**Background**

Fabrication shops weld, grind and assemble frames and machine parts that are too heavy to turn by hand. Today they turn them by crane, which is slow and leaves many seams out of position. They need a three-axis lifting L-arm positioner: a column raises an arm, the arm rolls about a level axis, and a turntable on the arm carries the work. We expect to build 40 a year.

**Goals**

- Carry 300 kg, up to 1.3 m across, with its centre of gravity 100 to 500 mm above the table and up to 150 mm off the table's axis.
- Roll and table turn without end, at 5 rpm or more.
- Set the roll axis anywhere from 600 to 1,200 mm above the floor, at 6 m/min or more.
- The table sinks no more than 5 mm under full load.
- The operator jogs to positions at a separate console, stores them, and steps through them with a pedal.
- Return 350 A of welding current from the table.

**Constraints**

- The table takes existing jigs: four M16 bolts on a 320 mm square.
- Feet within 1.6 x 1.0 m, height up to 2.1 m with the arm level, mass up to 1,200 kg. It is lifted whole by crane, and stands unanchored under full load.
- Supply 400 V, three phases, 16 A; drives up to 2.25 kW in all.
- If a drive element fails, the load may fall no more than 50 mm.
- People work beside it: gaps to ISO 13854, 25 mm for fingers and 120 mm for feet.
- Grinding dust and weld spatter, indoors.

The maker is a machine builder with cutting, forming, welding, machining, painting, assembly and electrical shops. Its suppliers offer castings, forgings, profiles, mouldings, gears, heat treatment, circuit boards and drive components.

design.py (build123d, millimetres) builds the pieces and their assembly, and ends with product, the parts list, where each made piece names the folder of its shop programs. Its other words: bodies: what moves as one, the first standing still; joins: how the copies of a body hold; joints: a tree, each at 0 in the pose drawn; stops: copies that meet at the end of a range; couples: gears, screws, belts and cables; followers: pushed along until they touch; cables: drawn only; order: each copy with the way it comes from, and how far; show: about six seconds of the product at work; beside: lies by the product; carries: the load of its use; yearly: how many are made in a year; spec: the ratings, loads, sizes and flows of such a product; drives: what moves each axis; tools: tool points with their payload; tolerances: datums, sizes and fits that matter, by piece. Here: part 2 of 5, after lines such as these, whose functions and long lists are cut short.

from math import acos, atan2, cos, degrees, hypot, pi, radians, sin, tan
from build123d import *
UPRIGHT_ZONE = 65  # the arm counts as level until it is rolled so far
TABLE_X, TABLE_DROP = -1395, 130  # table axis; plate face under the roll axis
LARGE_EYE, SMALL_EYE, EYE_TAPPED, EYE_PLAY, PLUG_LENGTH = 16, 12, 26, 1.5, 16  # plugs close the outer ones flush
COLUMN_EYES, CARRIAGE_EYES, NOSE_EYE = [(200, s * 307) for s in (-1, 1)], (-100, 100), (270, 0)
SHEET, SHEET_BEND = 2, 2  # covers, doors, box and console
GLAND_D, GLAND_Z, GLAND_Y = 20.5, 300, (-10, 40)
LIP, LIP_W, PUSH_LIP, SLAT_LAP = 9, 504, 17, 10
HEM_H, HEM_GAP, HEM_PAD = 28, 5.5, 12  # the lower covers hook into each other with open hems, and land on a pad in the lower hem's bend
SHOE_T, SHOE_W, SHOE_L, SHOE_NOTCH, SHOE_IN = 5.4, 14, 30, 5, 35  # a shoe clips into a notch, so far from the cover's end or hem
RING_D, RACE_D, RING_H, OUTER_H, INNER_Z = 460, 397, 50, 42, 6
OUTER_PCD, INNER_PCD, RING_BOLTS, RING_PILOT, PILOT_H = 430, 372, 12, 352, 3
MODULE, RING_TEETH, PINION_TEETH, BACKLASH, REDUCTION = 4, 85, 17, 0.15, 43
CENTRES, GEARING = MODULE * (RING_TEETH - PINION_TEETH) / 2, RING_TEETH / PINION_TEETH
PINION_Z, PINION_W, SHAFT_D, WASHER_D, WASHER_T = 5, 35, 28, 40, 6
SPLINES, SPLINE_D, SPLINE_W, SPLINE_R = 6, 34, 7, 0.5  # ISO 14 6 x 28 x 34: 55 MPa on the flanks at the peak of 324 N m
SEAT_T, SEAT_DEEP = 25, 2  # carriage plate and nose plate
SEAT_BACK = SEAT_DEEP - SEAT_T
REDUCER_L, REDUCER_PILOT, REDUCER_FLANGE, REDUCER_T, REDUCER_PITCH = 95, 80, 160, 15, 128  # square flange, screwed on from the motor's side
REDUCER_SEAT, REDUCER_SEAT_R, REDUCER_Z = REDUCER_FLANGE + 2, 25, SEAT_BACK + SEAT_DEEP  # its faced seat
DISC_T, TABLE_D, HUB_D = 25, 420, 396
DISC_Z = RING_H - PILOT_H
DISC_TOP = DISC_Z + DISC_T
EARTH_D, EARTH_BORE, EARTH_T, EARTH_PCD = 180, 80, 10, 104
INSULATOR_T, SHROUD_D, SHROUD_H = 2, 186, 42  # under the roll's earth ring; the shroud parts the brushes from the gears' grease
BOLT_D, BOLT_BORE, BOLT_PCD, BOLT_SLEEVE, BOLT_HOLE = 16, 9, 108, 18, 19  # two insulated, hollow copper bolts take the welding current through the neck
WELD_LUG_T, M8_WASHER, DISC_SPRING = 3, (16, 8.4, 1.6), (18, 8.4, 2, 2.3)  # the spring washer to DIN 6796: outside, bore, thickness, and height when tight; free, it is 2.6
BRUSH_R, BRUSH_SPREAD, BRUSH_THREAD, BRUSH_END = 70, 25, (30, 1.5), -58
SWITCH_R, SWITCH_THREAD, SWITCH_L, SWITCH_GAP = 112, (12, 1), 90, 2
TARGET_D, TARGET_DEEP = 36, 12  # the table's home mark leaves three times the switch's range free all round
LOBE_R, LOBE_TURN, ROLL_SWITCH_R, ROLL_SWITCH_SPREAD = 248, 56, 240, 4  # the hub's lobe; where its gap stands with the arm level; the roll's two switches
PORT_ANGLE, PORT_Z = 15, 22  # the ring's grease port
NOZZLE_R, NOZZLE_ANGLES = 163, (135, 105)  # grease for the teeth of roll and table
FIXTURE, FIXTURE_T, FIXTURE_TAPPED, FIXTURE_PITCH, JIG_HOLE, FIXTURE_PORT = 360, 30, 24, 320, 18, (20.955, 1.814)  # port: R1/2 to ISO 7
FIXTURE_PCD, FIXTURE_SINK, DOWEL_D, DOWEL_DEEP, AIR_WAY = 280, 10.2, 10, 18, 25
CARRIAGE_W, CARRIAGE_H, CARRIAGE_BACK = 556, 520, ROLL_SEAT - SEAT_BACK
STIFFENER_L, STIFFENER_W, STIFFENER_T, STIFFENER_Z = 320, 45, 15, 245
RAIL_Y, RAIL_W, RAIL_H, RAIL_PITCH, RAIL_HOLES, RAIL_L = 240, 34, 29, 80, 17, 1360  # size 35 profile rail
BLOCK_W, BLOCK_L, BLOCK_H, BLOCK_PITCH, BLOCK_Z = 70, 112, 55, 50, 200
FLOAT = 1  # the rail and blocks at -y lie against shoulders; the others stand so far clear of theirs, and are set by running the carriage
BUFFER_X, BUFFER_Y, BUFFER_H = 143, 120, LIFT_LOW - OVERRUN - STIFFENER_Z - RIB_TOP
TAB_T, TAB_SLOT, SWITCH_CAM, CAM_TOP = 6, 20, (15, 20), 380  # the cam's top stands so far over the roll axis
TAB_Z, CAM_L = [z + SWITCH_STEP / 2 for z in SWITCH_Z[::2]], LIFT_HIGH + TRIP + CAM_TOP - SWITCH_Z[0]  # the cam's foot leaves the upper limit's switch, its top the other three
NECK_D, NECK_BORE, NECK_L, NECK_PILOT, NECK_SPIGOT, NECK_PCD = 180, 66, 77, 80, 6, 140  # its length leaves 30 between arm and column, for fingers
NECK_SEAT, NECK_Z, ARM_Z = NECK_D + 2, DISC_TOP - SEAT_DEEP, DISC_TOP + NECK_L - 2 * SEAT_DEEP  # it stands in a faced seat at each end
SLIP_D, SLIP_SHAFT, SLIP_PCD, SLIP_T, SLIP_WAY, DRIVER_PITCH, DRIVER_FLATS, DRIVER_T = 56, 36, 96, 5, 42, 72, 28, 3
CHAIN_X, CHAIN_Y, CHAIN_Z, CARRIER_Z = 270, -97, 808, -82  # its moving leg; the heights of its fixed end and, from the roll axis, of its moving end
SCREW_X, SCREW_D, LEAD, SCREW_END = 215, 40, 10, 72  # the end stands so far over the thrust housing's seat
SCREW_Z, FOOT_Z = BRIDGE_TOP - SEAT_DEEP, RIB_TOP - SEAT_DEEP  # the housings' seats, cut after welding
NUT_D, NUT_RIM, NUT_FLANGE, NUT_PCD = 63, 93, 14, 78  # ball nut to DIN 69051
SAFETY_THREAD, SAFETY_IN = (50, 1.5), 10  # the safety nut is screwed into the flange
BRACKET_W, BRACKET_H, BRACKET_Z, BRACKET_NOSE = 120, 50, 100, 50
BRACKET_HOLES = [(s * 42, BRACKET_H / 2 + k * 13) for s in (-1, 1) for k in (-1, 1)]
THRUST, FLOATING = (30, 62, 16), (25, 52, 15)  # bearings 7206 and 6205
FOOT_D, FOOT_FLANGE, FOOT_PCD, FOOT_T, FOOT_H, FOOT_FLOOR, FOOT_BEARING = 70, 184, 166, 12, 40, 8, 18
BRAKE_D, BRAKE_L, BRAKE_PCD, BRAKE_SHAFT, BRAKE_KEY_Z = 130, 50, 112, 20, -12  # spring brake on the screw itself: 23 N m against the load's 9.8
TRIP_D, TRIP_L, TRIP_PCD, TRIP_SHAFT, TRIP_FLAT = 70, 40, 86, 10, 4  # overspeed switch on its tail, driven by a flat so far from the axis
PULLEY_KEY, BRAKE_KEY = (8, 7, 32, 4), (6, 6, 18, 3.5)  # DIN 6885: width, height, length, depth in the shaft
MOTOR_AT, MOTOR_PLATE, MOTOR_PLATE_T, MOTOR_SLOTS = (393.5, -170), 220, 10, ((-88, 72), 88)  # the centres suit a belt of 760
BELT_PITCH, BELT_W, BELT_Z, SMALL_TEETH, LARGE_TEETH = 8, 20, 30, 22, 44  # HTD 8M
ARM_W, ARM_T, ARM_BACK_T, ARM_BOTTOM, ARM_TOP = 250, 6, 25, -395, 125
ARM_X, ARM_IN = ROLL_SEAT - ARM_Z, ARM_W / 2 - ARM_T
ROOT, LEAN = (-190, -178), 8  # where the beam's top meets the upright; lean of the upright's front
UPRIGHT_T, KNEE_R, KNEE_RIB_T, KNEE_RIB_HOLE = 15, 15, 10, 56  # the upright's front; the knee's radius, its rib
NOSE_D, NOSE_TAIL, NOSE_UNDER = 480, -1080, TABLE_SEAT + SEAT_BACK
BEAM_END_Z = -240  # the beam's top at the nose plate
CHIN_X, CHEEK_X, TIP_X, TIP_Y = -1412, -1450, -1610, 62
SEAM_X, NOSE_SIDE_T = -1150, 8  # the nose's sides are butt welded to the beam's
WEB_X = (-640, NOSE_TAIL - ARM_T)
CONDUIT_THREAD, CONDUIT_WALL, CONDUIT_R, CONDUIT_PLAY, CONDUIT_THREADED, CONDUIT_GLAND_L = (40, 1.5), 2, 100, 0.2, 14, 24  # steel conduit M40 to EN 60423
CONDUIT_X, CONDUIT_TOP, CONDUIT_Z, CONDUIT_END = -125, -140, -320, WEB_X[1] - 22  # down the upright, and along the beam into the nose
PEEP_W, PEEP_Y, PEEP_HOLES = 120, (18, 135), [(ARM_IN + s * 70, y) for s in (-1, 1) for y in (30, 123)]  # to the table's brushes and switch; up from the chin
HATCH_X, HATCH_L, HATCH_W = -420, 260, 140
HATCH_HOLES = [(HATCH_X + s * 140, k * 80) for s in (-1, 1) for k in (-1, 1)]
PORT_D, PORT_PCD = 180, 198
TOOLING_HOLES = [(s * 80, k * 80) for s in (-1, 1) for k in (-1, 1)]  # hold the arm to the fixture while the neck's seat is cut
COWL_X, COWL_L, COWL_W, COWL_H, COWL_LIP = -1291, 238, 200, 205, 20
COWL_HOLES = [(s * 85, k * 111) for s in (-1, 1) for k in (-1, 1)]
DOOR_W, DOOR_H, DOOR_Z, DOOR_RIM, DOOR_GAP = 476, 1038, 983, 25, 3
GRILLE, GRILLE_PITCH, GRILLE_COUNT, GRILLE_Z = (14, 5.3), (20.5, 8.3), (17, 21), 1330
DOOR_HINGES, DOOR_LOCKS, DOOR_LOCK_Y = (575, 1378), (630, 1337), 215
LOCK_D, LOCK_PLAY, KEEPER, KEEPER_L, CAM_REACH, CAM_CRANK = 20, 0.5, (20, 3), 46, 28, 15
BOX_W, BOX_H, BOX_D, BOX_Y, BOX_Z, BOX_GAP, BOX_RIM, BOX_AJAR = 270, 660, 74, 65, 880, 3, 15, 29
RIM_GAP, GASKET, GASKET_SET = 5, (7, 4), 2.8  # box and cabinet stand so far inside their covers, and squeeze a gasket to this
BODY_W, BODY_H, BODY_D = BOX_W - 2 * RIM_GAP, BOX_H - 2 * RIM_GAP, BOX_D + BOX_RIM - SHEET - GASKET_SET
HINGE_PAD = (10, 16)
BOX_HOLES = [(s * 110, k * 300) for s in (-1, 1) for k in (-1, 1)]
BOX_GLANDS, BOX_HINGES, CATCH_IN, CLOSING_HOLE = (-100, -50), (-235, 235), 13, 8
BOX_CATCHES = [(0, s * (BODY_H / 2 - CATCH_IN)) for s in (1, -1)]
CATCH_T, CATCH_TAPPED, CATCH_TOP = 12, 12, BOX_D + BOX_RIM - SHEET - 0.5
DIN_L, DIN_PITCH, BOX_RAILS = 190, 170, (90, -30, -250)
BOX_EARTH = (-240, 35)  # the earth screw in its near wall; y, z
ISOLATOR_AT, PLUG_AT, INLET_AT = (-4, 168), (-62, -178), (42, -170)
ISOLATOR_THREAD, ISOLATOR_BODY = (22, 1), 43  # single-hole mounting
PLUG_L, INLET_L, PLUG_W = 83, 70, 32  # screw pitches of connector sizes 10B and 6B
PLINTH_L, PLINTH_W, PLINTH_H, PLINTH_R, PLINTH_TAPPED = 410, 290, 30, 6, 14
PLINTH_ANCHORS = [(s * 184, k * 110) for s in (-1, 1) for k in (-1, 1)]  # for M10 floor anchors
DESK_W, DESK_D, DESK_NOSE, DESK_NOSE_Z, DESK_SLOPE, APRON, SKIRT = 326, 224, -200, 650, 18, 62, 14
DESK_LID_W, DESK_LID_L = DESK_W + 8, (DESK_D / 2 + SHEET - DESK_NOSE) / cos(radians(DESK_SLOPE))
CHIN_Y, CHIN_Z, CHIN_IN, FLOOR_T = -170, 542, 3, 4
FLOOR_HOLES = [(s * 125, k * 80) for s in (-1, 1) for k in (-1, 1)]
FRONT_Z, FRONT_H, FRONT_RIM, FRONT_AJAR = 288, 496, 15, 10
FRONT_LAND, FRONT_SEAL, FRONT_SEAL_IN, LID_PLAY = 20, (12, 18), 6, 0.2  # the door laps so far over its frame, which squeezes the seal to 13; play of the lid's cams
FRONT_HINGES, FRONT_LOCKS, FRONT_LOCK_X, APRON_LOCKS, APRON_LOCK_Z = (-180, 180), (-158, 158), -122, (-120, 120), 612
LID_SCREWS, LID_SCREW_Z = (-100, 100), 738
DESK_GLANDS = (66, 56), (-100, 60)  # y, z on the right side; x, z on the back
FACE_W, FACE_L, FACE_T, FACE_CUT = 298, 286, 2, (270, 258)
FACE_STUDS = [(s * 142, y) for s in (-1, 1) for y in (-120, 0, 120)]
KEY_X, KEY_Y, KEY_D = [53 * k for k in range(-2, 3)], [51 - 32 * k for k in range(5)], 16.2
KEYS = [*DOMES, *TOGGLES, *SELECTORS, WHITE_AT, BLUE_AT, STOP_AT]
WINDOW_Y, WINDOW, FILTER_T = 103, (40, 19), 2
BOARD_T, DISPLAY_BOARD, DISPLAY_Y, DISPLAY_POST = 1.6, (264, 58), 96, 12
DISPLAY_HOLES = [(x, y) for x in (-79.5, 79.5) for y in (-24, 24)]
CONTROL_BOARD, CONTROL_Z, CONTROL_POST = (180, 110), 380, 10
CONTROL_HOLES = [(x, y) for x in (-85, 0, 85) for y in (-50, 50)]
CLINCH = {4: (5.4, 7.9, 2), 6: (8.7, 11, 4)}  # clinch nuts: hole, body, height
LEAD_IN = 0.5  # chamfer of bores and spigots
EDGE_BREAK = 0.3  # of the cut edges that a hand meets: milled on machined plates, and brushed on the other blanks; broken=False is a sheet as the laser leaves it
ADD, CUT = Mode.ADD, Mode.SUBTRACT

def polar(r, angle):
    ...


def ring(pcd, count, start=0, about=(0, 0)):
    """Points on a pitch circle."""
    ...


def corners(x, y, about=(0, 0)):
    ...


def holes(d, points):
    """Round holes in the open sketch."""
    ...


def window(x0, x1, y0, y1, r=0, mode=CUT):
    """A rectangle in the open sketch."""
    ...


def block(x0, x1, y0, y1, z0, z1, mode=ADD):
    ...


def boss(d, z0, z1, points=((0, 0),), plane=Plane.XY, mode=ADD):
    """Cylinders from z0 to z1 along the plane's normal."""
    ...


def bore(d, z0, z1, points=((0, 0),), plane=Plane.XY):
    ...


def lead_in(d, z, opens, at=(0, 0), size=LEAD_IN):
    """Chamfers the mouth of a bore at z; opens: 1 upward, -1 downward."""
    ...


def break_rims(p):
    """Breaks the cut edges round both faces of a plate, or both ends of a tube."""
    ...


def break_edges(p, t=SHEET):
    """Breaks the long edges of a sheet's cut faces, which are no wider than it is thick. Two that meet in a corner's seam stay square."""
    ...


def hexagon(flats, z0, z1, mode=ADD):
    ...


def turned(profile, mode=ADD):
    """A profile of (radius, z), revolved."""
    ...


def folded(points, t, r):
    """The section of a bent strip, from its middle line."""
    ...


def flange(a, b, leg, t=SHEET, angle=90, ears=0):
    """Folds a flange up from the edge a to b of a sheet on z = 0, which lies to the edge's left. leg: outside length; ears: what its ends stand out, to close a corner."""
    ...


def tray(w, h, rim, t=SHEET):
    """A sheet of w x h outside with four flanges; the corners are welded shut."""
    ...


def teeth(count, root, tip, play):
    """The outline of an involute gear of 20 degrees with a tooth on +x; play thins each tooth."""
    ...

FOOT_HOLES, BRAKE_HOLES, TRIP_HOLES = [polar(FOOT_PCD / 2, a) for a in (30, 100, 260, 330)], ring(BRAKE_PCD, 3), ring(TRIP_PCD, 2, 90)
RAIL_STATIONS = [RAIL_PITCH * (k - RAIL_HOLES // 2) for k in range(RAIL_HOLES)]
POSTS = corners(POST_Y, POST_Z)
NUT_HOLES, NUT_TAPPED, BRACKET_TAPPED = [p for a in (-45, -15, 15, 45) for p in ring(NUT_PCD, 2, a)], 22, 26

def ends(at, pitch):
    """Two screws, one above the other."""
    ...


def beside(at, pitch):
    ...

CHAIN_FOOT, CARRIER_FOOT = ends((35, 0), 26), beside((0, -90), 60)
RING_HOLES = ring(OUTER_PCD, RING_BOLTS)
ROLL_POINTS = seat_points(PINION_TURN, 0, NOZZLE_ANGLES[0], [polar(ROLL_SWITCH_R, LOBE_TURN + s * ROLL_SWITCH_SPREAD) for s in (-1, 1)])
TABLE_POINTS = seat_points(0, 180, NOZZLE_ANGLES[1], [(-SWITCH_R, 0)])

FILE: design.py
SEAT_INSIDE, SEAT_D, COUNTERBORE = RACE_D - 7, RING_D + 0.2, (18, 11)


def ring_seat(at):
    turned([(SEAT_INSIDE / 2, 0), (SEAT_D / 2, 0), (SEAT_D / 2, SEAT_DEEP - LEAD_IN), (SEAT_D / 2 + LEAD_IN, SEAT_DEEP), (SEAT_INSIDE / 2, SEAT_DEEP)], CUT)
    for d, what in ((REDUCER_PILOT, "pinion"), (10, "reducer"), (10, "ring"), (BRUSH_THREAD[0], "brushes"), (SWITCH_THREAD[0], "switch"), (6, "nozzle")):
        bore(d, SEAT_BACK, SEAT_DEEP, at[what])
    with BuildSketch(Plane.XY.offset(SEAT_BACK)) as s, Locations(*at["pinion"]):
        RectangleRounded(REDUCER_SEAT, REDUCER_SEAT, REDUCER_SEAT_R)
    extrude(s.sketch, SEAT_DEEP, mode=CUT)
    lead_in(REDUCER_PILOT, REDUCER_Z, -1, *at["pinion"])


BLOCKS = corners(RAIL_Y, BLOCK_Z)
BLOCK_HOLES = [p for at in BLOCKS for p in corners(BLOCK_PITCH / 2, BLOCK_PITCH / 2, at)]
BRACKET_BOLTS = [(x, BRACKET_Z + y) for x, y in BRACKET_HOLES]
DRIVER_HOLES, RACE_PORT = ends((0, 0), DRIVER_PITCH), [polar(OUTER_PCD / 2, NOZZLE_ANGLES[0])]
CARRIER_HOLES = [(-CHAIN_Y - x, CARRIER_Z + y) for x, y in CARRIER_FOOT]
BLOCK_SEAT, POCKET_L, POCKET_W, POCKET_R = RAIL_Y - BLOCK_W / 2, BRACKET_W + 24, BRACKET_H + 0.1, 11


def make_carriage_plate():
    """Seen from the front. Blocks, gearmotor and nut bracket have their seats on the back."""
    with BuildPart() as p:
        with BuildSketch(Plane.XY.offset(SEAT_BACK)):
            RectangleRounded(CARRIAGE_W, CARRIAGE_H, 12)
            holes(SLIP_WAY, [(0, 0)])
            holes(9, BLOCK_HOLES)
            holes(13.5, BRACKET_BOLTS)
            holes(8, POSTS)  # M8
            holes(6, CARRIER_HOLES + RACE_PORT)  # M6
            holes(5, DRIVER_HOLES)  # M5
        extrude(amount=SEAT_T)
        ring_seat(ROLL_POINTS)
        with BuildSketch(Plane.XY.offset(SEAT_BACK)):
            window(BLOCK_SEAT, CARRIAGE_W, -CARRIAGE_H, CARRIAGE_H, mode=ADD)
            window(-CARRIAGE_W, FLOAT - BLOCK_SEAT, -CARRIAGE_H, CARRIAGE_H, mode=ADD)
            window(-POCKET_L / 2, POCKET_L / 2, BRACKET_Z, BRACKET_Z + POCKET_W, POCKET_R, ADD)
        extrude(amount=SEAT_DEEP, mode=CUT)
        bore(SMALL_EYE, -CARRIAGE_H / 2, EYE_TAPPED - CARRIAGE_H / 2, [(x, SEAT_DEEP - SEAT_T / 2) for x in CARRIAGE_EYES], Plane.XZ)  # M12 in the top edge
    return p.part


def make_switch_cam():
    """Covers each lift switch wherever that switch permits the move, so a dead, cut or backed-off switch forbids it."""
    with BuildPart() as p:
        Box(*SWITCH_CAM, CAM_L)
    return p.part


def make_stiffener():
    with BuildPart() as p:
        with BuildSketch() as s:
            window(-STIFFENER_L / 2, STIFFENER_L / 2, 0, STIFFENER_W, mode=ADD)
            fillet(s.vertices().group_by(Axis.Y)[-1], 3)
        extrude(amount=STIFFENER_T)
    return p.part


PINION_D = MODULE * (PINION_TEETH + 2)


def splines(d, w):
    with BuildSketch() as s:
        Circle(SHAFT_D / 2)
        with PolarLocations(0, SPLINES // 2, angular_range=180):
            RectangleRounded(d, w, SPLINE_R)
    return s.sketch


def make_pinion():
    with BuildPart() as p:
        with BuildSketch():
            add(teeth(PINION_TEETH, MODULE * (PINION_TEETH / 2 - 1.25), PINION_D / 2, BACKLASH))
            add(splines(SPLINE_D, SPLINE_W), mode=CUT)
        extrude(amount=PINION_W)
        lead_in(SHAFT_D, 0, -1)
    return p.part


WASHER_IN = [(9, WASHER_T), (4.5, WASHER_T - 4.5), (4.5, 0)]


def make_end_washer():
    with BuildPart() as p:
        turned([(WASHER_D / 2, 0), (WASHER_D / 2, WASHER_T - 0.5), (WASHER_D / 2 - 0.5, WASHER_T), *WASHER_IN])
    return p.part


INNER_HOLES, EARTH_HOLES = ring(INNER_PCD, RING_BOLTS), ring(EARTH_PCD, 4, 67.5)
BOLT_HOLES, SLIP_HOLES, SPIGOT_D = ring(BOLT_PCD, 2, 112.5), ring(SLIP_PCD, 2, 22.5), RING_PILOT - 0.1
NECK_HOLES, NECK_DOWEL = ring(NECK_PCD, 8), [polar(NECK_PCD / 2, 67.5)]
FIXTURE_HOLES, FIXTURE_DOWELS = ring(FIXTURE_PCD, 4, 45), ring(FIXTURE_PCD, 2)
CSK_D = 13.6


def ring_disc(d):
    """What the hub flange and the table disc share: the spigot for the inner ring, its screws and the earth ring's screws."""
    turned([(0, DISC_Z), (SPIGOT_D / 2 - LEAD_IN, DISC_Z), (SPIGOT_D / 2, DISC_Z + LEAD_IN), (SPIGOT_D / 2, RING_H), (d / 2, RING_H), (d / 2, DISC_TOP), (0, DISC_TOP)])
    bore(11, RING_H, DISC_TOP, INNER_HOLES)
    bore(COUNTERBORE[0], DISC_TOP - COUNTERBORE[1], DISC_TOP, INNER_HOLES)
    bore(6, DISC_Z, DISC_TOP, EARTH_HOLES)  # M6


def make_hub_flange():
    """Its lobe covers the roll's two switches while the arm is rolled clear of the floor; near level they look past its rim into the open."""
    with BuildPart() as p:
        with BuildSketch(Plane.XY.offset(RING_H)) as s:
            Circle(LOBE_R)
            Polygon((0, 0), *[polar(2 * LOBE_R, LOBE_TURN + k * UPRIGHT_ZONE) for k in (-1, 0, 1)], align=None, mode=CUT)
            Circle(HUB_D / 2)
            fillet([v for edge in s.edges().filter_by(GeomType.LINE) for v in edge.vertices()], 3)
        extrude(amount=DISC_TOP - RING_H, dir=(0, 0, 1))
        ring_disc(RING_PILOT + 2)
        bore(NECK_SEAT, NECK_Z, DISC_TOP)
        bore(NECK_PILOT, DISC_Z, DISC_TOP)
        lead_in(NECK_PILOT, NECK_Z, 1)
        bore(16, DISC_Z, DISC_TOP, NECK_HOLES)  # M16
        bore(DOWEL_D, DISC_Z, DISC_TOP, NECK_DOWEL)
        bore(BOLT_HOLE, DISC_Z, DISC_TOP, BOLT_HOLES)
    return p.part


def make_table_disc():
    """Faced on both sides. The faces that pass the welding current stay bright."""
    with BuildPart() as p:
        ring_disc(TABLE_D)
        chamfer(p.edges().filter_by(GeomType.CIRCLE).group_by(SortBy.RADIUS)[-1], EDGE_BREAK)
        bore(TARGET_D, DISC_Z, DISC_Z + TARGET_DEEP, TABLE_POINTS["switch"])  # home mark
        bore(AIR_WAY, DISC_Z, DISC_TOP)  # for the optional air line
        bore(10, DISC_Z, DISC_TOP, FIXTURE_HOLES)  # M10
        bore(DOWEL_D, DISC_TOP - DOWEL_DEEP, DISC_TOP, FIXTURE_DOWELS)  # blind, so that no dowel can drop into the gears
    return p.part


FIXTURE_BOLTS = corners(FIXTURE_PITCH / 2, FIXTURE_PITCH / 2)


def make_fixture_plate():
    """Faced on both sides, which stay bright. Its dowels end 23 under the face, so that the two holes 10 H7 centre and clock the user's jig"""
    with BuildPart() as p:
        with BuildSketch():
            RectangleRounded(FIXTURE, FIXTURE, 20)
            holes(FIXTURE_PORT[0], [(0, 0)])
            holes(11, FIXTURE_HOLES)
            holes(DOWEL_D, FIXTURE_DOWELS)  # drilled and reamed together with the disc's
        extrude(amount=FIXTURE_T)
        break_rims(p)
        bore(16, FIXTURE_T - FIXTURE_TAPPED, FIXTURE_T, FIXTURE_BOLTS)  # M16, blind, so that no bolt comes out over the ring's screws
        bore(COUNTERBORE[0], FIXTURE_T - FIXTURE_SINK, FIXTURE_T, FIXTURE_HOLES)
        for d, points in ((DOWEL_D, FIXTURE_DOWELS), (16, FIXTURE_BOLTS), (COUNTERBORE[0], FIXTURE_HOLES)):
            for at in points:
                lead_in(d, FIXTURE_T, 1, at)
    return p.part


def make_earth_ring():
    """z = 0 is the track on which the brushes run."""
    with BuildPart() as p:
        boss(EARTH_D, 0, EARTH_T)
        bore(EARTH_BORE, 0, EARTH_T)
        bore(8, 0, EARTH_T, BOLT_HOLES)  # M8
        with Locations(*[Location((x, y, 0), (180, 0, 0)) for x, y in EARTH_HOLES]):
            CounterSinkHole(3.3, CSK_D / 2, counter_sink_angle=90)
    return p.part


def make_insulator():
    with BuildPart() as p:
        with BuildSketch():
            Circle(EARTH_D / 2 - 0.25)
            holes(EARTH_BORE - 6, [(0, 0)])
            holes(6.6, EARTH_HOLES)
            holes(BOLT_HOLE, BOLT_HOLES)
        extrude(amount=INSULATOR_T)
    return p.part


SHROUD_IN = [(EARTH_D / 2 + 0.1 + LEAD_IN, 0), (EARTH_D / 2 + 0.1, -LEAD_IN), (EARTH_D / 2 + 0.1, -SHROUD_H)]


def make_shroud():
    """z = 0 lies on the disc."""
    with BuildPart() as p:
        turned([*SHROUD_IN, (SHROUD_D / 2, -SHROUD_H), (SHROUD_D / 2, 0)])
    return p.part


BOLT_Z = DISC_Z - INSULATOR_T
BOLT_L = ARM_Z + ARM_BACK_T + 9 - BOLT_Z
LUG_TOP = BOLT_Z + BOLT_L + WELD_LUG_T
SPRING_Z = LUG_TOP + M8_WASHER[2]


def make_current_bolt():
    """z = 0 bears on the earth ring, the other end takes the lug. A steel screw through it, at 15 N m on a spring washer, presses both faces of 137 mm2 with 9 kN."""
    with BuildPart() as p:
        boss(BOLT_D, 0, BOLT_L)
        bore(BOLT_BORE, 0, BOLT_L)
    return p.part


SPIGOT_R = NECK_PILOT / 2 - 0.02
NECK_END = [(SPIGOT_R - 1, -NECK_SPIGOT), (SPIGOT_R, 1 - NECK_SPIGOT), (SPIGOT_R, 0), (NECK_D / 2 - 1, 0), (NECK_D / 2, 1)]
NECK_OUT = NECK_END + [(r, NECK_L - z) for r, z in NECK_END[::-1]]


def make_neck():
    with BuildPart() as p:
        turned(NECK_OUT + [(NECK_BORE / 2, NECK_L + NECK_SPIGOT), (NECK_BORE / 2, -NECK_SPIGOT)])
        bore(17.5, 0, NECK_L, NECK_HOLES)
        bore(DOWEL_D, 0, NECK_L, NECK_DOWEL)
        bore(BOLT_HOLE, 0, NECK_L, BOLT_HOLES)
    return p.part


def make_slip_ring_driver():
    """Keeps the slip ring's shaft from turning, on the carriage's back."""
    with BuildPart() as p:
        with BuildSketch():
            RectangleRounded(DRIVER_FLATS + 20, DRIVER_PITCH + 20, 8)
            window(-DRIVER_FLATS / 2 - 0.15, DRIVER_FLATS / 2 + 0.15, -19, 19, 2)
            holes(5.5, DRIVER_HOLES)
        extrude(amount=DRIVER_T)
    return p.part


# ---- Arm

FLOOR_Z, KNEE_RIB_Z = ARM_BOTTOM + ARM_T, ROOT[1] - (ARM_T + KNEE_RIB_T) / 2
BEAM_FALL = degrees(atan2(ROOT[1] - BEAM_END_Z, ROOT[0] - NOSE_TAIL))


def upright_x(z):
    return ROOT[0] + (z - ROOT[1]) * tan(radians(LEAN))


def beam_z(x):
    return ROOT[1] + (x - ROOT[0]) * tan(radians(BEAM_FALL))


def make_arm_back():
    """Seen from the front; the neck's seat is at the back."""
    with BuildPart() as p:
        with BuildSketch():
            window(-ARM_IN, ARM_IN, FLOOR_Z, ARM_TOP - ARM_T, mode=ADD)
            holes(NECK_PILOT, [(0, 0)])
            holes(17.5, NECK_HOLES)
            holes(DOWEL_D, NECK_DOWEL)
            holes(BOLT_HOLE, BOLT_HOLES)
            holes(5, SLIP_HOLES)  # M5
            holes(8, TOOLING_HOLES)
        extrude(amount=ARM_BACK_T)
        bore(NECK_SEAT, 0, SEAT_DEEP)
        lead_in(NECK_PILOT, SEAT_DEEP, -1)
        bore(SMALL_EYE, ARM_T - ARM_TOP, ARM_T - ARM_TOP + EYE_TAPPED, [(0, ARM_BACK_T / 2)], Plane.XZ)  # M12 in the top edge
    return p.part


def make_arm_side(broken=True):
    with BuildPart() as p:
        with BuildSketch() as s:
            Polygon((SEAM_X, ARM_BOTTOM), (ARM_X, ARM_BOTTOM), (ARM_X, ARM_TOP), (upright_x(ARM_TOP), ARM_TOP), ROOT, (NOSE_TAIL, BEAM_END_Z),
                    (NOSE_TAIL, NOSE_UNDER), (SEAM_X, NOSE_UNDER), align=None)
            fillet(s.vertices().sort_by_distance((*ROOT, 0))[0], KNEE_R)
        extrude(amount=ARM_T)
        if broken:
            break_edges(p, ARM_T)
    return p.part


def make_nose_side():
    with BuildPart() as p:
        with BuildSketch():
            Polygon((CHIN_X, ARM_BOTTOM), (SEAM_X, ARM_BOTTOM), (SEAM_X, NOSE_UNDER), (CHEEK_X, NOSE_UNDER), (CHIN_X, FLOOR_Z), align=None)
        extrude(amount=NOSE_SIDE_T)
    return p.part


def make_arm_bottom(broken=True):
    pinion = TABLE_X + CENTRES
    with BuildPart() as p:
        with BuildSketch():
            window(CHIN_X, ARM_X, -ARM_IN, ARM_IN, mode=ADD)
            window(pinion - 126, pinion + 83, -83, 83, 15)  # for the gearmotor
            window(HATCH_X - HATCH_L / 2, HATCH_X + HATCH_L / 2, -HATCH_W / 2, HATCH_W / 2, 30)
            holes(5, HATCH_HOLES + [(COWL_X + x, y) for x, y in COWL_HOLES])  # M5
        extrude(amount=ARM_T)
        if broken:
            break_edges(p, ARM_T)
    return p.part


def make_arm_top():
    """x runs from the upright toward the nose."""
    with BuildPart() as p:
        block(ARM_T * tan(radians(LEAN + BEAM_FALL)), hypot(ROOT[0] - NOSE_TAIL, ROOT[1] - BEAM_END_Z), -ARM_IN, ARM_IN, -ARM_T, 0)
    return p.part


UPRIGHT = Plane((upright_x(0), 0, 0), x_dir=(0, -1, 0), z_dir=(-cos(radians(LEAN)), 0, sin(radians(LEAN))))
PORT_HOLES, UPRIGHT_EYE = ring(PORT_PCD, 4, 45), (ARM_X - ARM_BACK_T / 2, 0)


def make_upright_front(broken=True):
    """It goes on down through the beam as a web."""
    foot, head = [z / cos(radians(LEAN)) for z in (FLOOR_Z + UPRIGHT_T * sin(radians(LEAN)), ARM_TOP)]
    with BuildPart() as p:
        with BuildSketch(UPRIGHT):
            window(-ARM_IN, ARM_IN, foot, head, mode=ADD)
            holes(PORT_D, [(0, 0)])
            holes(5, PORT_HOLES)  # M5
            window(-75, 75, -350, -240, 30)  # for the conduit
        extrude(amount=-UPRIGHT_T)
        if broken:
            break_edges(p, UPRIGHT_T)
    return p.part


def make_upright_top(broken=True):
    with BuildPart() as p:
        with BuildSketch():
            window(upright_x(ARM_TOP) + UPRIGHT_T * cos(radians(LEAN)), ARM_X, -ARM_IN, ARM_IN, mode=ADD)
            holes(SMALL_EYE + EYE_PLAY, [UPRIGHT_EYE])
        extrude(amount=ARM_T)
        if broken:
            break_edges(p, ARM_T)
    return p.part


def make_knee_rib():
    """Carries the beam's top on through the upright to the arm's back"""
    with BuildPart() as p:
        with BuildSketch():
            window(upright_x(KNEE_RIB_Z + KNEE_RIB_T) + UPRIGHT_T / cos(radians(LEAN)), ARM_X - ARM_BACK_T, -ARM_IN, ARM_IN, mode=ADD)
            holes(KNEE_RIB_HOLE, [(CONDUIT_X, 0)])
        extrude(amount=KNEE_RIB_T)
    return p.part


def web(height):
    with BuildPart() as p:
        with BuildSketch() as s:
            window(-ARM_IN, ARM_IN, 0, height, mode=ADD)
            chamfer(s.vertices(), 10)
            holes(CONDUIT_THREAD[0] + CONDUIT_PLAY, [(0, CONDUIT_Z + CONDUIT_PLAY / 2 - FLOOR_Z)])  # the conduit lies on its bottom
            for x in (-95, 40):
                window(x, x + 55, 25, height - 25, 20)
        extrude(amount=ARM_T)
    return p.part

def make_beam_web():
    return web(round(beam_z(WEB_X[0]) - ARM_T - FLOOR_Z - 0.1, 1))


def make_nose_web():
    return web(NOSE_UNDER - FLOOR_Z)


def make_conduit():
    """Takes the five cables from the slip ring to the nose. It is welded into both webs, and a gland grips the cables at each end."""
    d = CONDUIT_THREAD[0]
    with BuildPart() as p:
        with BuildLine(Plane.XZ):
            FilletPolyline((CONDUIT_X, CONDUIT_TOP), (CONDUIT_X, CONDUIT_Z), (CONDUIT_END, CONDUIT_Z), radius=CONDUIT_R)
        with BuildSketch(Plane.XY.offset(CONDUIT_TOP)), Locations((CONDUIT_X, 0)):
            Circle(d / 2)
            Circle(d / 2 - CONDUIT_WALL, mode=CUT)
        sweep()
    return p.part


def make_nose_plate():
    with BuildPart() as p:
        with BuildSketch(Plane.XY.offset(SEAT_BACK)):
            Circle(NOSE_D / 2)
            window(0, NOSE_TAIL - TABLE_X, -ARM_W / 2, ARM_W / 2, mode=ADD)
            holes(LARGE_EYE, [NOSE_EYE])  # M16
        extrude(amount=SEAT_T)
        break_rims(p)
        ring_seat(TABLE_POINTS)
        for x, y in RING_HOLES:
            if abs(y) > TIP_Y and x < NOSE_D / 4:  # the threads that come out beside the nose
                lead_in(10, SEAT_BACK, -1, (x, y), EDGE_BREAK)
    return p.part


def facet(a, b, c):
    """The plane through three inside corners of the nose, with x from a to b."""
    a, b, c = Vector(a), Vector(b), Vector(c)
    return Plane(a, x_dir=b - a, z_dir=(b - a).cross(c - a))


CHIN, CHEEK, TIP = (CHIN_X, ARM_IN, FLOOR_Z), (CHEEK_X, ARM_IN, NOSE_UNDER), (TIP_X, TIP_Y, NOSE_UNDER)
across = lambda p: (p[0], -p[1], p[2])


def nose_face(*points):
    flat = facet(*points[:3])
    with BuildSketch() as s:
        Polygon(*[tuple(flat.to_local_coords(Vector(v)))[:2] for v in points], align=None)
    return s.sketch


def make_nose_front():
    with BuildPart() as p:
        with BuildSketch():
            add(nose_face(CHIN, across(CHIN), across(TIP), TIP))
            window(ARM_IN - PEEP_W / 2, ARM_IN + PEEP_W / 2, *PEEP_Y, 12)
            holes(5, PEEP_HOLES)  # M5
        extrude(amount=ARM_T)
    return p.part


def make_nose_cheek():
    with BuildPart() as p:
        extrude(nose_face(CHIN, TIP, CHEEK), ARM_T)
    return p.part


def make_nose_cover():
    with BuildPart() as p:
        with BuildSketch():
            window(ARM_IN - PEEP_W / 2 - 19, ARM_IN + PEEP_W / 2 + 19, PEEP_Y[0] - 10, PEEP_Y[1] + 10, 10, ADD)
            holes(5.5, PEEP_HOLES)
        extrude(amount=SHEET)
    return p.part


def make_port_cover():
    with BuildPart() as p:
        with BuildSketch():
            Circle(PORT_PCD / 2 + 9)
            holes(5.5, PORT_HOLES)
        extrude(amount=SHEET)
    return p.part


def make_hatch_cover(broken=True):
    with BuildPart() as p:
        with BuildSketch():
            RectangleRounded(HATCH_L + 44, HATCH_W + 44, 12)
            holes(5.5, [(x - HATCH_X, y) for x, y in HATCH_HOLES])
        extrude(amount=SHEET)
        if broken:
            break_edges(p)
    return p.part


def make_cowl_wall():
    """A side and an end of the cover round the table's motor; two make its four walls. z = 0 lies on the beam."""
    x, y, t = COWL_L / 2, COWL_W / 2, SHEET
    with BuildPart() as p:
        extrude(Pos(0, 0, -2 * t) * folded([(t - x, y - t / 2), (x - t / 2, y - t / 2), (x - t / 2, t - y)], t, SHEET_BEND), COWL_H - 3 * t, dir=(0, 0, -1))
        extrude(Plane.YZ * folded([(y - t / 2, -3 * t), (y - t / 2, -t / 2), (y + COWL_LIP, -t / 2)], t, SHEET_BEND), x - 12, both=True)
        bore(5.5, -t, 0, [at for at in COWL_HOLES if at[1] > 0])
    return p.part


def make_cowl_bottom():
    with BuildPart() as p:
        with BuildSketch():
            RectangleRounded(COWL_L, COWL_W, 4)
            with GridLocations(1, 14, 1, 7):
                SlotOverall(120, 5, mode=CUT)  # air for the motor
        extrude(amount=SHEET)
    return p.part


# ---- Rear door and box

DOOR_BOX_HOLES = [(-BOX_Y - x, BOX_Z - DOOR_Z + y) for x, y in BOX_HOLES]
DOOR_LOCK_HOLES = [(-DOOR_LOCK_Y, z - DOOR_Z) for z in DOOR_LOCKS]
LOCK_HOLE = LOCK_D + 0.3


def grille_opening(broken):
    """What one opening takes out of the door; its mouth widens toward the face, z = 0."""
    with BuildPart() as p:
        if broken:
            with Locations((0, 0, -EDGE_BREAK)):
                Box(*[side + 4 * EDGE_BREAK for side in GRILLE], 4 * EDGE_BREAK)
            chamfer(p.faces().sort_by(Axis.Z)[-1].edges(), 2 * EDGE_BREAK)
        Box(*GRILLE, 3 * SHEET)
    return p.part


def make_rear_door(broken=True):
    """Seen from inside the column."""
    opening = grille_opening(broken)
    with BuildPart() as p:
        tray(DOOR_W, DOOR_H, DOOR_RIM)
        if broken:
            break_edges(p)
        bore(LOCK_HOLE, 0, SHEET, DOOR_LOCK_HOLES)
        bore(CLINCH[6][0], 0, SHEET, DOOR_BOX_HOLES)
        with Locations((0, GRILLE_Z - DOOR_Z)), GridLocations(*GRILLE_PITCH, *GRILLE_COUNT):
            add(opening, mode=CUT)
    return p.part


BOX_RAIL_STUDS = [p for y in BOX_RAILS for p in beside((0, y), DIN_PITCH)]


def make_box(broken=True):
    with BuildPart() as p:
        tray(BODY_W, BODY_H, BODY_D)
        bore(6.6, 0, SHEET, BOX_HOLES)
        bore(4, 0, SHEET, BOX_RAIL_STUDS)
        bore(6.6, -BODY_W / 2, SHEET - BODY_W / 2, [BOX_EARTH], Plane.YZ)
        bore(GLAND_D, BODY_H / 2 - SHEET, BODY_H / 2, [(x, BOX_D / 2) for x in BOX_GLANDS], Plane.XZ)
        if broken:
            break_edges(p)
    return p.part


def make_box_spacer():
    with BuildPart() as p:
        boss(24, 0, BOX_GAP)
        bore(6.6, 0, BOX_GAP)
    return p.part


def make_hinge_pad():
    """Brings a hinge leaf out from the box to its door's rim."""
    with BuildPart() as p:
        Box(HINGE_PAD[0], RIM_GAP, HINGE_PAD[1])
    return p.part


flipped = lambda points: [(-x, y) for x, y in points]
PLUG_HOLES = corners(PLUG_W / 2, PLUG_L / 2, PLUG_AT) + corners(PLUG_W / 2, INLET_L / 2, INLET_AT)


def make_box_door(broken=True):
    """Seen from inside the box."""
    with BuildPart() as p:
        tray(BOX_W, BOX_H, BOX_RIM)
        with BuildSketch():
            for (x, y), length in zip(flipped([PLUG_AT, INLET_AT]), (PLUG_L, INLET_L)):
                window(x - 17.5, x + 17.5, y - length / 2 + 9, y + length / 2 - 9, 2, ADD)
        extrude(amount=SHEET, mode=CUT)
        bore(4.5, 0, SHEET, flipped(PLUG_HOLES))
        bore(ISOLATOR_THREAD[0] + 0.3, 0, SHEET, flipped([ISOLATOR_AT]))
        bore(CLOSING_HOLE, 0, SHEET, BOX_CATCHES)
        if broken:
            break_edges(p)
    return p.part


def make_catch_tab():
    """Stands out of box or cabinet, inside the gasket, and takes the cover's screw in its edge."""
    wall = CATCH_IN - SHEET
    with BuildPart() as p:
        with BuildSketch():
            window(-10, wall - 5, -40, 0, mode=ADD)
            window(-10, wall, -40, -GASKET[1] - 1, mode=ADD)
        extrude(amount=CATCH_T)
        bore(5, 0, CATCH_TAPPED, [(0, CATCH_T / 2)], Plane.XZ)  # M5
    return p.part


# ---- Console


def desk_z(y, under=GASKET_SET):
    """The height of what lies so far under the sloped lid: the walls' edges, unless it is given."""
    return DESK_NOSE_Z + (y - DESK_NOSE) * tan(radians(DESK_SLOPE)) - (SHEET + under) / cos(radians(DESK_SLOPE))


APRON_Z, DESK_IN, DESK_EDGE = DESK_NOSE_Z - APRON, DESK_W / 2 - SHEET, DESK_NOSE + SHEET + GASKET_SET


def make_plinth():
    with BuildPart() as p:
        with BuildSketch():
            RectangleRounded(PLINTH_L, PLINTH_W, PLINTH_R)
            holes(11, PLINTH_ANCHORS)
        extrude(amount=PLINTH_H)
        break_rims(p)
        bore(6, PLINTH_H - PLINTH_TAPPED, PLINTH_H, FLOOR_HOLES)  # M6
    return p.part


def desk_side(glands, broken):
    nose, back = DESK_EDGE, DESK_D / 2
    with BuildPart() as p:
        with BuildSketch() as s:
            Polygon((-back, PLINTH_H), (back, PLINTH_H), (back, desk_z(back)), (nose, desk_z(nose)), (nose, APRON_Z), (CHIN_Y, APRON_Z), (-back, CHIN_Z), align=None)
            fillet(s.vertices().group_by(Axis.Y)[-1], 3)
            if glands:
                holes(25.5, glands)
        extrude(amount=SHEET)
        if broken:
            break_edges(p)
    return p.part


def make_desk_left(broken=True):
    return desk_side([], broken)


def make_desk_right(broken=True):
    return desk_side(DESK_GLANDS[:1], broken)


def make_desk_back():
    """Seen from inside."""
    with BuildPart() as p:
        with BuildSketch():
            window(-DESK_IN, DESK_IN, PLINTH_H, round(desk_z((DESK_D - SHEET) / 2)), mode=ADD)
            holes(4.2, [(x, CONTROL_Z + y) for x, y in CONTROL_HOLES])
            holes(CLINCH[4][0], [(x, LID_SCREW_Z) for x in LID_SCREWS])
            holes(GLAND_D, DESK_GLANDS[1:])
        extrude(amount=SHEET)
    return p.part


def make_desk_floor():
    with BuildPart() as p:
        with BuildSketch():
            window(-DESK_IN, DESK_IN, -DESK_D / 2, DESK_D / 2 - SHEET, mode=ADD)
            holes(6.6, FLOOR_HOLES)
        extrude(amount=FLOOR_T)
    return p.part


def make_desk_chin():
    """Closes the underside of the overhang, and goes on down to the floor as the door's frame."""
    y = (SHEET - DESK_D) / 2
    line = [(DESK_EDGE, APRON_Z + CHIN_IN), (CHIN_Y + 1, APRON_Z + CHIN_IN), (y, CHIN_Z + CHIN_IN), (y, PLINTH_H + FLOOR_T)]
    with BuildPart() as p:
        extrude(Plane.YZ * folded(line, SHEET, SHEET_BEND), DESK_IN, both=True)
        with BuildSketch(Plane.XZ.offset(DESK_D / 2)), Locations((0, FRONT_Z)):
            RectangleRounded(DESK_W - 2 * FRONT_LAND, FRONT_H - 2 * FRONT_LAND, 5)
        extrude(amount=-SHEET, mode=CUT)
    return p.part


DESK_TOP = Plane((0, (DESK_NOSE + DESK_D / 2 + SHEET) / 2, DESK_NOSE_Z + DESK_LID_L / 2 * sin(radians(DESK_SLOPE))), x_dir=(1, 0, 0), z_dir=(0, -sin(radians(DESK_SLOPE)), cos(radians(DESK_SLOPE))))
LID_PLACE = DESK_TOP.location * Rot(0, 180, 0)


def make_desk_lid(broken=True):
    """Seen from inside. Apron and rear skirt hang plumb."""
    front, rear, x = 90 - DESK_SLOPE, 90 + DESK_SLOPE, DESK_LID_W / 2 - 2 * SHEET
    y0, y1 = 2 * SHEET * tan(radians(front / 2)) - DESK_LID_L / 2, DESK_LID_L / 2 - 2 * SHEET * tan(radians(rear / 2))
    upright = Plane(LID_PLACE.inverse() * Plane.XZ.location)
    with BuildPart() as p:
        with BuildSketch():
            window(-x, x, y0, y1, mode=ADD)
            RectangleRounded(*FACE_CUT, 4, mode=CUT)
            holes(4.5, FACE_STUDS)
        extrude(amount=SHEET)
        flange((-x, y0), (x, y0), APRON, angle=front, ears=SHEET - 0.2)
        flange((x, y1), (-x, y1), 26, angle=rear)
        flange((x, y0), (x, y1), SKIRT)
        flange((-x, y1), (-x, y0), SKIRT)
        bore(LOCK_HOLE, -DESK_NOSE - SHEET, -DESK_NOSE, [(x, APRON_LOCK_Z) for x in APRON_LOCKS], upright)
        bore(4.5, -DESK_D / 2 - SHEET, -DESK_D / 2, [(x, LID_SCREW_Z) for x in LID_SCREWS], upright)
        if broken:
            break_edges(p)
    return p.part


def make_desk_door(broken=True):
    """Seen from inside."""
    with BuildPart() as p:
        tray(DESK_W, FRONT_H, FRONT_RIM)
        bore(LOCK_HOLE, 0, SHEET, [(-FRONT_LOCK_X, y) for y in FRONT_LOCKS])
        if broken:
            break_edges(p)
    return p.part


def make_control_panel():
    with BuildPart() as p:
        with BuildSketch():
            RectangleRounded(FACE_W, FACE_L, 4)
            holes(KEY_D, KEYS)
            with Locations(*[(x, WINDOW_Y) for x in KEY_X]):
                RectangleRounded(*WINDOW, 3, mode=CUT)
        extrude(amount=FACE_T)
        chamfer(p.faces().sort_by(Axis.Z)[-1].edges(), EDGE_BREAK)
    return p.part


def make_display_filter():
    with BuildPart() as p:
        with BuildSketch():
            RectangleRounded(DISPLAY_BOARD[0], WINDOW[1] + 7, 2)
        extrude(amount=FILTER_T)
    return p.part


def bare_board(size, mounts):
    with BuildPart() as p:
        with BuildSketch():
            Rectangle(*size)
            holes(3.2, mounts)
        extrude(amount=BOARD_T)
    return p.part


def make_display_board():
    return bare_board(DISPLAY_BOARD, DISPLAY_HOLES)


def make_controller_board():
    return bare_board(CONTROL_BOARD, CONTROL_HOLES)


# ---- Bought: fasteners

HEADS = {3: (5.5, 2.5), 4: (7, 3), 5: (8.5, 4), 6: (10, 5), 8: (13, 6), 10: (16, 8), 12: (18, 10), 16: (24, 14)}  # head, key


def shank(d, length):
    return [(0, -length), (d / 2 - 0.1 * d, -length), (d / 2, 0.1 * d - length)]


def make_cap_screw(d, length):
    head, key = HEADS[d]
    with BuildPart() as p:
        turned([*shank(d, length), (d / 2, 0), (head / 2, 0), (head / 2, 0.9 * d), (head / 2 - 0.1 * d, d), (0, d)])
        hexagon(key, 0.45 * d, d, CUT)
    return p.part


def make_button_screw(d, length):
    head, high, key = {3: (5.7, 1.65, 2), 4: (7.6, 2.2, 2.5), 5: (9.5, 2.75, 3), 6: (10.5, 3.3, 4)}[d]
    with BuildPart() as p:
        turned([*shank(d, length), (d / 2, 0), (head / 2, 0), (head / 2, 0.15 * high), (0.42 * head, 0.55 * high), (0.25 * head, high), (0, high)])
        hexagon(key, 0.4 * high, high, CUT)
    return p.part


def make_countersunk_screw(d, length):
    with BuildPart() as p:
        turned([*shank(d, length), (d / 2, -0.62 * d), (1.12 * d, 0), (0, 0)])
        hexagon(HEADS[d][1] - 1, -0.4 * d, 0, CUT)
    return p.part


def make_set_screw(d, length):
    with BuildPart() as p:
        turned([*shank(d, length), (d / 2, 0), (0, 0)])
        hexagon(d / 2, -d / 2, 0, CUT)
    return p.part


def make_hex_bolt(d, length):
    with BuildPart() as p:
        turned([*shank(d, length), (d / 2, 0), (0, 0)])
        hexagon(HEADS[d][0], 0, 0.66 * d)
    return p.part


def make_nut(d, flats, high):
    with BuildPart() as p:
        hexagon(flats, 0, high)
        bore(d, 0, high)
    return p.part


def make_sleeve(d, inside, length):
    with BuildPart() as p:
        boss(d, 0, length)
        bore(inside, 0, length)
    return p.part


def make_disc_spring():
    d, inside, t, high = DISC_SPRING
    with BuildPart() as p:
        turned([(d / 2, 0), (d / 2, t), (inside / 2, high), (inside / 2, high - t)])
    return p.part


def make_dowel(d, length):
    with BuildPart() as p:
        boss(d, 0, length)
        chamfer(p.edges().filter_by(GeomType.CIRCLE), 0.1 * d)
    return p.part


def make_spring_pin(d, length):
    """As driven in; free, it is 0.4 larger."""
    with BuildPart() as p:
        add(make_dowel(d + 0.06, length))
        bore(0.6 * d, 0, length)
    return p.part


def make_clinch_nut(d):
    hole, body, high = CLINCH[d]
    with BuildPart() as p:
        turned([(d / 2, -0.9), (hole / 2, -0.9), (hole / 2, 0), (body / 2, 0), (body / 2, high), (d / 2, high)])
    return p.part


def make_clinch_stud(d, length):
    with BuildPart() as p:
        turned([(0, 0), (d / 2, 0), *[(r, -z) for r, z in shank(d, length)[::-1]]])
    return p.part


def make_weld_stud(d, length):
    with BuildPart() as p:
        turned([*shank(d, length), (d / 2, 0), (0, 0)])
    return p.part


def make_key(w, h, length, deep, under=0):
    """x = 0 is the shaft's surface."""
    with BuildPart() as p:
        with BuildSketch(Plane.YZ.offset(-deep)):
            SlotOverall(length - under, w - under, rotation=90)
        extrude(amount=h)
    return p.part


def key_seat(key, d, z):
    with Locations((d / 2, 0, z)):
        add(make_key(*key, 0.04), mode=CUT)  # P9


def keyway(key, d, z0, z1):
    w, h, _, deep = key
    block(0, d / 2 + h - deep + 0.3, -w / 2, w / 2, z0, z1, CUT)


NIPPLE_STUD = 5.5
NIPPLE_HEAD = [(2.4, 0), (2.4, 2.5), (3.25, 4), (3.25, 5), (2, 7), (0, 7)]  # DIN 71412


def make_nipple(nozzle=0):
    """nozzle: the length of a tube that brings the grease to the teeth."""
    with BuildPart() as p:
        turned([*shank(6, NIPPLE_STUD), (3, 0), (3, 3), *[(r, z + 3) for r, z in NIPPLE_HEAD]])
        hexagon(7, 0, 3)
        if nozzle:
            boss(4, -nozzle, 0)
    return p.part


def make_angled_nipple():
    """Its head points to +x."""
    with BuildPart() as p:
        turned([*shank(6, NIPPLE_STUD), (3, 0), (0, 0)])
        block(-4.5, 4.5, -4.5, 4.5, 0, 14)
        with BuildSketch(Plane((4.5, 0, 9.5), x_dir=(0, 1, 0), z_dir=(0, 0, -1))):
            Polygon((0, 0), *NIPPLE_HEAD, align=None)
        revolve(axis=Axis((0, 0, 9.5), (1, 0, 0)))
    return p.part


def make_gasket(w, h, strip=GASKET):
    """For a rim of w x h outside."""
    with BuildPart() as p:
        with BuildSketch():
            Rectangle(w + 2, h + 2)
            Rectangle(w + 2 - 2 * strip[0], h + 2 - 2 * strip[0], mode=CUT)
        extrude(amount=-strip[1])
    return p.part


def make_lid_gasket():
    """Stuck into the console's lid and apron, over the edges of sides, back and chin."""
    (w, t), x, rear = GASKET, DESK_W / 2 + 1, (DESK_D - SHEET) / 2
    y = DESK_NOSE + SHEET + t / 2
    with BuildPart() as p:
        extrude(Plane.YZ * folded([(y, APRON_Z), (y, desk_z(y, t / 2)), (rear, desk_z(rear, t / 2))], t, 0.5), x, both=True)
        block(w - x, x - w, DESK_NOSE, rear - w, APRON_Z + w, desk_z(rear, 0), CUT)
    return p.part


def make_glide_shoe():
    """x = 0 lies on the bottom of the cover's notch."""
    with BuildPart() as p:
        Box(SHOE_W, SHOE_L, SHOE_T)
        chamfer(p.edges().filter_by(Axis.X), 0.8)
        block(-SHOE_W, 0, -SHOE_L, SHOE_L, -SHEET / 2, SHEET / 2, CUT)
    return p.part


def make_hem_pad():
    """y = 0 is the flat on which the next slat lands."""
    with BuildPart() as p:
        with BuildSketch(Plane.YZ):
            SlotOverall(2 * HEM_PAD, HEM_GAP)
            window(0, HEM_PAD, -HEM_GAP, HEM_GAP)
        extrude(amount=LIP_W / 2, both=True)
    return p.part


# ---- Bought: guides, ball screw, bearings, belt


def rail_section(play):
    w = RAIL_W / 2 + play
    half = [(w, 0), (w, 8), (w - 4, 12), (w - 4, 16), (w, 20), (w, RAIL_H - 4 + play), (w - 4, RAIL_H + play)]
    return half + [(-x, z) for x, z in half[::-1]]


def make_rail():
    with BuildPart() as p:
        with BuildSketch(Plane.XZ):
            Polygon(*rail_section(0), align=None)
        extrude(amount=RAIL_L / 2, both=True)
        bore(9, 0, RAIL_H, [(0, y) for y in RAIL_STATIONS])
        bore(14, RAIL_H - 12, RAIL_H, [(0, y) for y in RAIL_STATIONS])
    return p.part


BLOCK_THREADS, BLOCK_PORT = corners(BLOCK_PITCH / 2, BLOCK_PITCH / 2), (1 - BLOCK_W / 2, 8 - BLOCK_L / 2, 38)


def make_runner_block():
    with BuildPart() as p:
        block(-BLOCK_W / 2, BLOCK_W / 2, -40, 40, 7.5, BLOCK_H)
        block(1 - BLOCK_W / 2, BLOCK_W / 2 - 1, -BLOCK_L / 2, BLOCK_L / 2, 8, BLOCK_H - 7)  # end caps with wipers
        with BuildSketch(Plane.XZ):
            Polygon(*rail_section(0.03), align=None)
        extrude(amount=BLOCK_L, both=True, mode=CUT)
        bore(8, BLOCK_H - 14, BLOCK_H, BLOCK_THREADS)
        bore(6, BLOCK_PORT[0], BLOCK_PORT[0] + 8, [BLOCK_PORT[1:]], Plane.YZ)  # grease port
    return p.part


JOURNAL_Z = FOOT_Z + FOOT_BEARING + FLOATING[2] - SCREW_Z  # the lower shoulder
CLIP_GROOVE, CLIP_T = 23.9, 1.2  # DIN 471
CLIP_Z = JOURNAL_Z - FLOATING[2] - CLIP_T
LARGE_Z = BELT_Z + SEAT_DEEP  # the belt's lower edge on the screw
LARGE_KEY_Z, SMALL_KEY_Z, MOTOR_SHOULDER = LARGE_Z + 18, BELT_Z, 4


def make_ball_screw():
    """z = 0 is the thrust housing's seat. Its ends are turned to order."""
    low, high, r, foot = JOURNAL_Z, -2 * THRUST[2], SCREW_D / 2, FOOT_Z - SCREW_Z
    tip, stub, tail = foot - BRAKE_L - 30, BRAKE_SHAFT / 2, TRIP_SHAFT / 2
    with BuildPart() as p:
        turned([(0, tip), (tail - 0.5, tip), (tail, tip + 0.5), (tail, foot - 26), (stub - 1, foot - 26), (stub, foot - 25), (stub, low - 19),
                (11.5, low - 19), (12.5, low - 18), (12.5, low), (16, low), (16, low + 15), (r, low + 19), (r, high - 14), (19, high - 13), (19, high),
                (15, high), (15, 15), (14, 16), (14, LARGE_Z - 2), (12.5, LARGE_Z - 2), (12.5, SCREW_END - 1), (11.5, SCREW_END), (0, SCREW_END)])
        key_seat(PULLEY_KEY, 25, LARGE_KEY_Z)
        key_seat(BRAKE_KEY, BRAKE_SHAFT, foot + BRAKE_KEY_Z)
        block(TRIP_FLAT, tail, -tail, tail, tip, foot - BRAKE_L - 5, CUT)
        turned([(x, CLIP_Z + z) for x, z in ((CLIP_GROOVE / 2, -0.1), (r, -0.1), (r, CLIP_T), (CLIP_GROOVE / 2, CLIP_T))], CUT)
    return p.part


def make_screw_brake():
    """Springs shut it, and its coil opens it; z = 0 lies under the foot housing."""
    r = BRAKE_D / 2
    with BuildPart() as p:
        turned([(21, 0), (r, 0), (r, 2 - BRAKE_L), (r - 2, -BRAKE_L), (21, -BRAKE_L), (21, -13), (48.5, -13), (48.5, -4), (21, -4)])
        bore(6.6, -BRAKE_L, 0, BRAKE_HOLES)
        bore(4, -BRAKE_L, 12 - BRAKE_L, TRIP_HOLES)
    return p.part


def make_brake_disc():
    with BuildPart() as p:
        boss(95, -12.9, -4.1)
        boss(36, BRAKE_KEY_Z - 10, BRAKE_KEY_Z + 10)
        bore(BRAKE_SHAFT, -BRAKE_L, 0)
        keyway(BRAKE_KEY, BRAKE_SHAFT, -BRAKE_L, 0)
    return p.part


def make_speed_switch():
    r = TRIP_D / 2
    with BuildPart() as p:
        turned([(12, 0), (TRIP_PCD / 2 + 6, 0), (TRIP_PCD / 2 + 6, -4), (r, -4), (r, 3 - TRIP_L), (r - 3, -TRIP_L), (0, -TRIP_L), (0, -32), (25.1, -32), (25.1, -8), (12, -8)])
        bore(4.5, -4, 0, TRIP_HOLES)
    return p.part


def make_flyweights():
    r = TRIP_SHAFT / 2
    with BuildPart() as p:
        boss(50, -31.9, -8.1)
        bore(TRIP_SHAFT + 0.03, -31.9, 0)
        block(TRIP_FLAT + 0.02, r + 1, -r, r, -31.9, -8.1)
    return p.part


def make_circlip():
    with BuildPart() as p:
        with BuildSketch():
            Circle(15)
            holes(CLIP_GROOVE, [(0, 0)])
            window(0, 15, -1.5, 1.5)
        extrude(amount=CLIP_T)
    return p.part


def make_ball_nut():
    with BuildPart() as p:
        boss(NUT_RIM, -NUT_FLANGE, 0)
        turned([(0, 0), (NUT_D / 2 - 0.02, 0), (NUT_D / 2 - 0.02, 78), (NUT_D / 2 - 1, 79), (0, 79)])
        bore(SCREW_D + 0.1, -NUT_FLANGE, 79)
        bore(9, -NUT_FLANGE, 0, NUT_HOLES)
        bore(6, NUT_RIM / 2 - 8, NUT_RIM / 2, [(0, -NUT_FLANGE / 2)], Plane.YZ)  # grease port
        bore(SAFETY_THREAD[0], -NUT_FLANGE, SAFETY_IN + 1 - NUT_FLANGE)
    return p.part


def make_safety_nut():
    with BuildPart() as p:
        boss(60, -45, 0)
        boss(SAFETY_THREAD[0], 0, SAFETY_IN)
        bore(SCREW_D + 1, -45, SAFETY_IN)
    return p.part


def ball_track(d, outside, width, play):
    r = d / 2 + 0.16 * (outside - d) + play
    return [(r, 0), (r, 0.25 * width), (r + 3, 0.4 * width), (r + 3, 0.6 * width), (r, 0.75 * width), (r, width)]


def make_inner_ring(d, outside, width):
    with BuildPart() as p:
        turned([(d / 2, 0), *ball_track(d, outside, width, 0), (d / 2, width)])
    return p.part


def make_outer_ring(d, outside, width):
    with BuildPart() as p:
        turned([(outside / 2, 0), (outside / 2, width), *ball_track(d, outside, width, 0.05)[::-1]])
    return p.part


def make_lock_nut():
    with BuildPart() as p:
        turned([(15, 0), (19, 0), (22.5, 2), (22.5, 9), (15, 9)])
        with PolarLocations(22.5, 4):
            Box(4, 5, 18, mode=CUT)
    return p.part


pulley_r = lambda count: count * BELT_PITCH / 2 / pi - 0.7


def make_pulley(count, shaft, hub, flanged):
    """z = 0 is the belt's lower edge; hub: from z to z."""
    r = pulley_r(count)
    with BuildPart() as p:
        with BuildSketch(Plane.XY.offset(-2)):
            Circle(r)
            holes(5, ring(2 * r - 2, count))
        extrude(amount=BELT_W + 4)
        if flanged:
            boss(2 * r + 8, -4, -2)
            boss(2 * r + 8, BELT_W + 2, BELT_W + 4)
        boss(shaft + 22, *hub)
        bore(shaft, -30, 60)
        keyway(PULLEY_KEY, shaft, -30, 60)
        bore(6, 0, shaft / 2 + 11, [(0, sum(hub) / 2)], Plane.XZ)
    return p.part


SMALL_HUB, LARGE_HUB = (MOTOR_SHOULDER - BELT_Z, -4), (BELT_W + 2, BELT_W + 18)  # the large pulley has no flanges, so that the belt slips over it


def make_belt():
    wheels = [((SCREW_X, 0), pulley_r(LARGE_TEETH)), (MOTOR_AT, pulley_r(SMALL_TEETH))]
    (a, ra), (b, rb) = wheels
    way, spread = degrees(atan2(b[1] - a[1], b[0] - a[0])), degrees(acos((ra - rb) / hypot(b[0] - a[0], b[1] - a[1])))
    with BuildPart() as p:
        with BuildSketch():
            for back, mode in ((2.5, ADD), (0, CUT)):
                on = lambda at, r, angle: Vector(*at) + Vector(*polar(r + back, way + angle))
                with BuildLine():
                    ThreePointArc(*[on(a, ra, t) for t in (spread, 180, -spread)])
                    ThreePointArc(*[on(b, rb, t) for t in (spread, 0, -spread)])
                    for t in (spread, -spread):
                        Line(on(a, ra, t), on(b, rb, t))
                make_face(mode=mode)
        extrude(amount=BELT_W)
    return p.part


def make_buffer():
    with BuildPart() as p:
        turned([*shank(8, 16), (4, 0), (20, 0), (20, BUFFER_H - 3), (17, BUFFER_H), (0, BUFFER_H)])
    return p.part


# ---- Bought: slewing rings and drives


RING_PORT = Plane((0, 0, PORT_Z), x_dir=(0, 0, 1), z_dir=(*polar(1, PORT_ANGLE), 0))


def race(r):
    return [(r, 14), (r + 5, 19), (r + 5, 25), (r, 30)]


def make_slewing_outer():
    r = RACE_D / 2 + 0.05
    with BuildPart() as p:
        turned([(r, 0), *race(r), (r, OUTER_H), (RING_D / 2 - 2, OUTER_H), (RING_D / 2, OUTER_H - 2), (RING_D / 2, 0.5), (RING_D / 2 - 0.5, 0)])
        bore(11, 0, OUTER_H, RING_HOLES)
        bore(COUNTERBORE[0], OUTER_H - 8, OUTER_H, RING_HOLES)
        bore(4, 0, PORT_Z + 3, [polar(OUTER_PCD / 2, PORT_ANGLE)])  # grease comes from the seat's side or from the rim
        bore(4, r, RING_D / 2, plane=RING_PORT)
        bore(6, RING_D / 2 - 8, RING_D / 2, plane=RING_PORT)
    return p.part


def make_slewing_inner():
    r, pitch = RACE_D / 2, MODULE * RING_TEETH / 2
    with BuildPart() as p:
        turned([(pitch - 5, INNER_Z), (r, INNER_Z), *race(r), (r, RING_H), (RING_PILOT / 2, RING_H), (RING_PILOT / 2, RING_H - 6), (pitch - 5, RING_H - 6)])
        extrude(teeth(RING_TEETH, pitch - 0.8 * MODULE, pitch + 1.25 * MODULE, -BACKLASH), RING_H, dir=(0, 0, 1), mode=CUT)
        bore(10, RING_H - 25, RING_H, INNER_HOLES)
    return p.part


SHOULDER = PINION_Z - REDUCER_Z
SHAFT_END = SHOULDER + PINION_W - 0.5
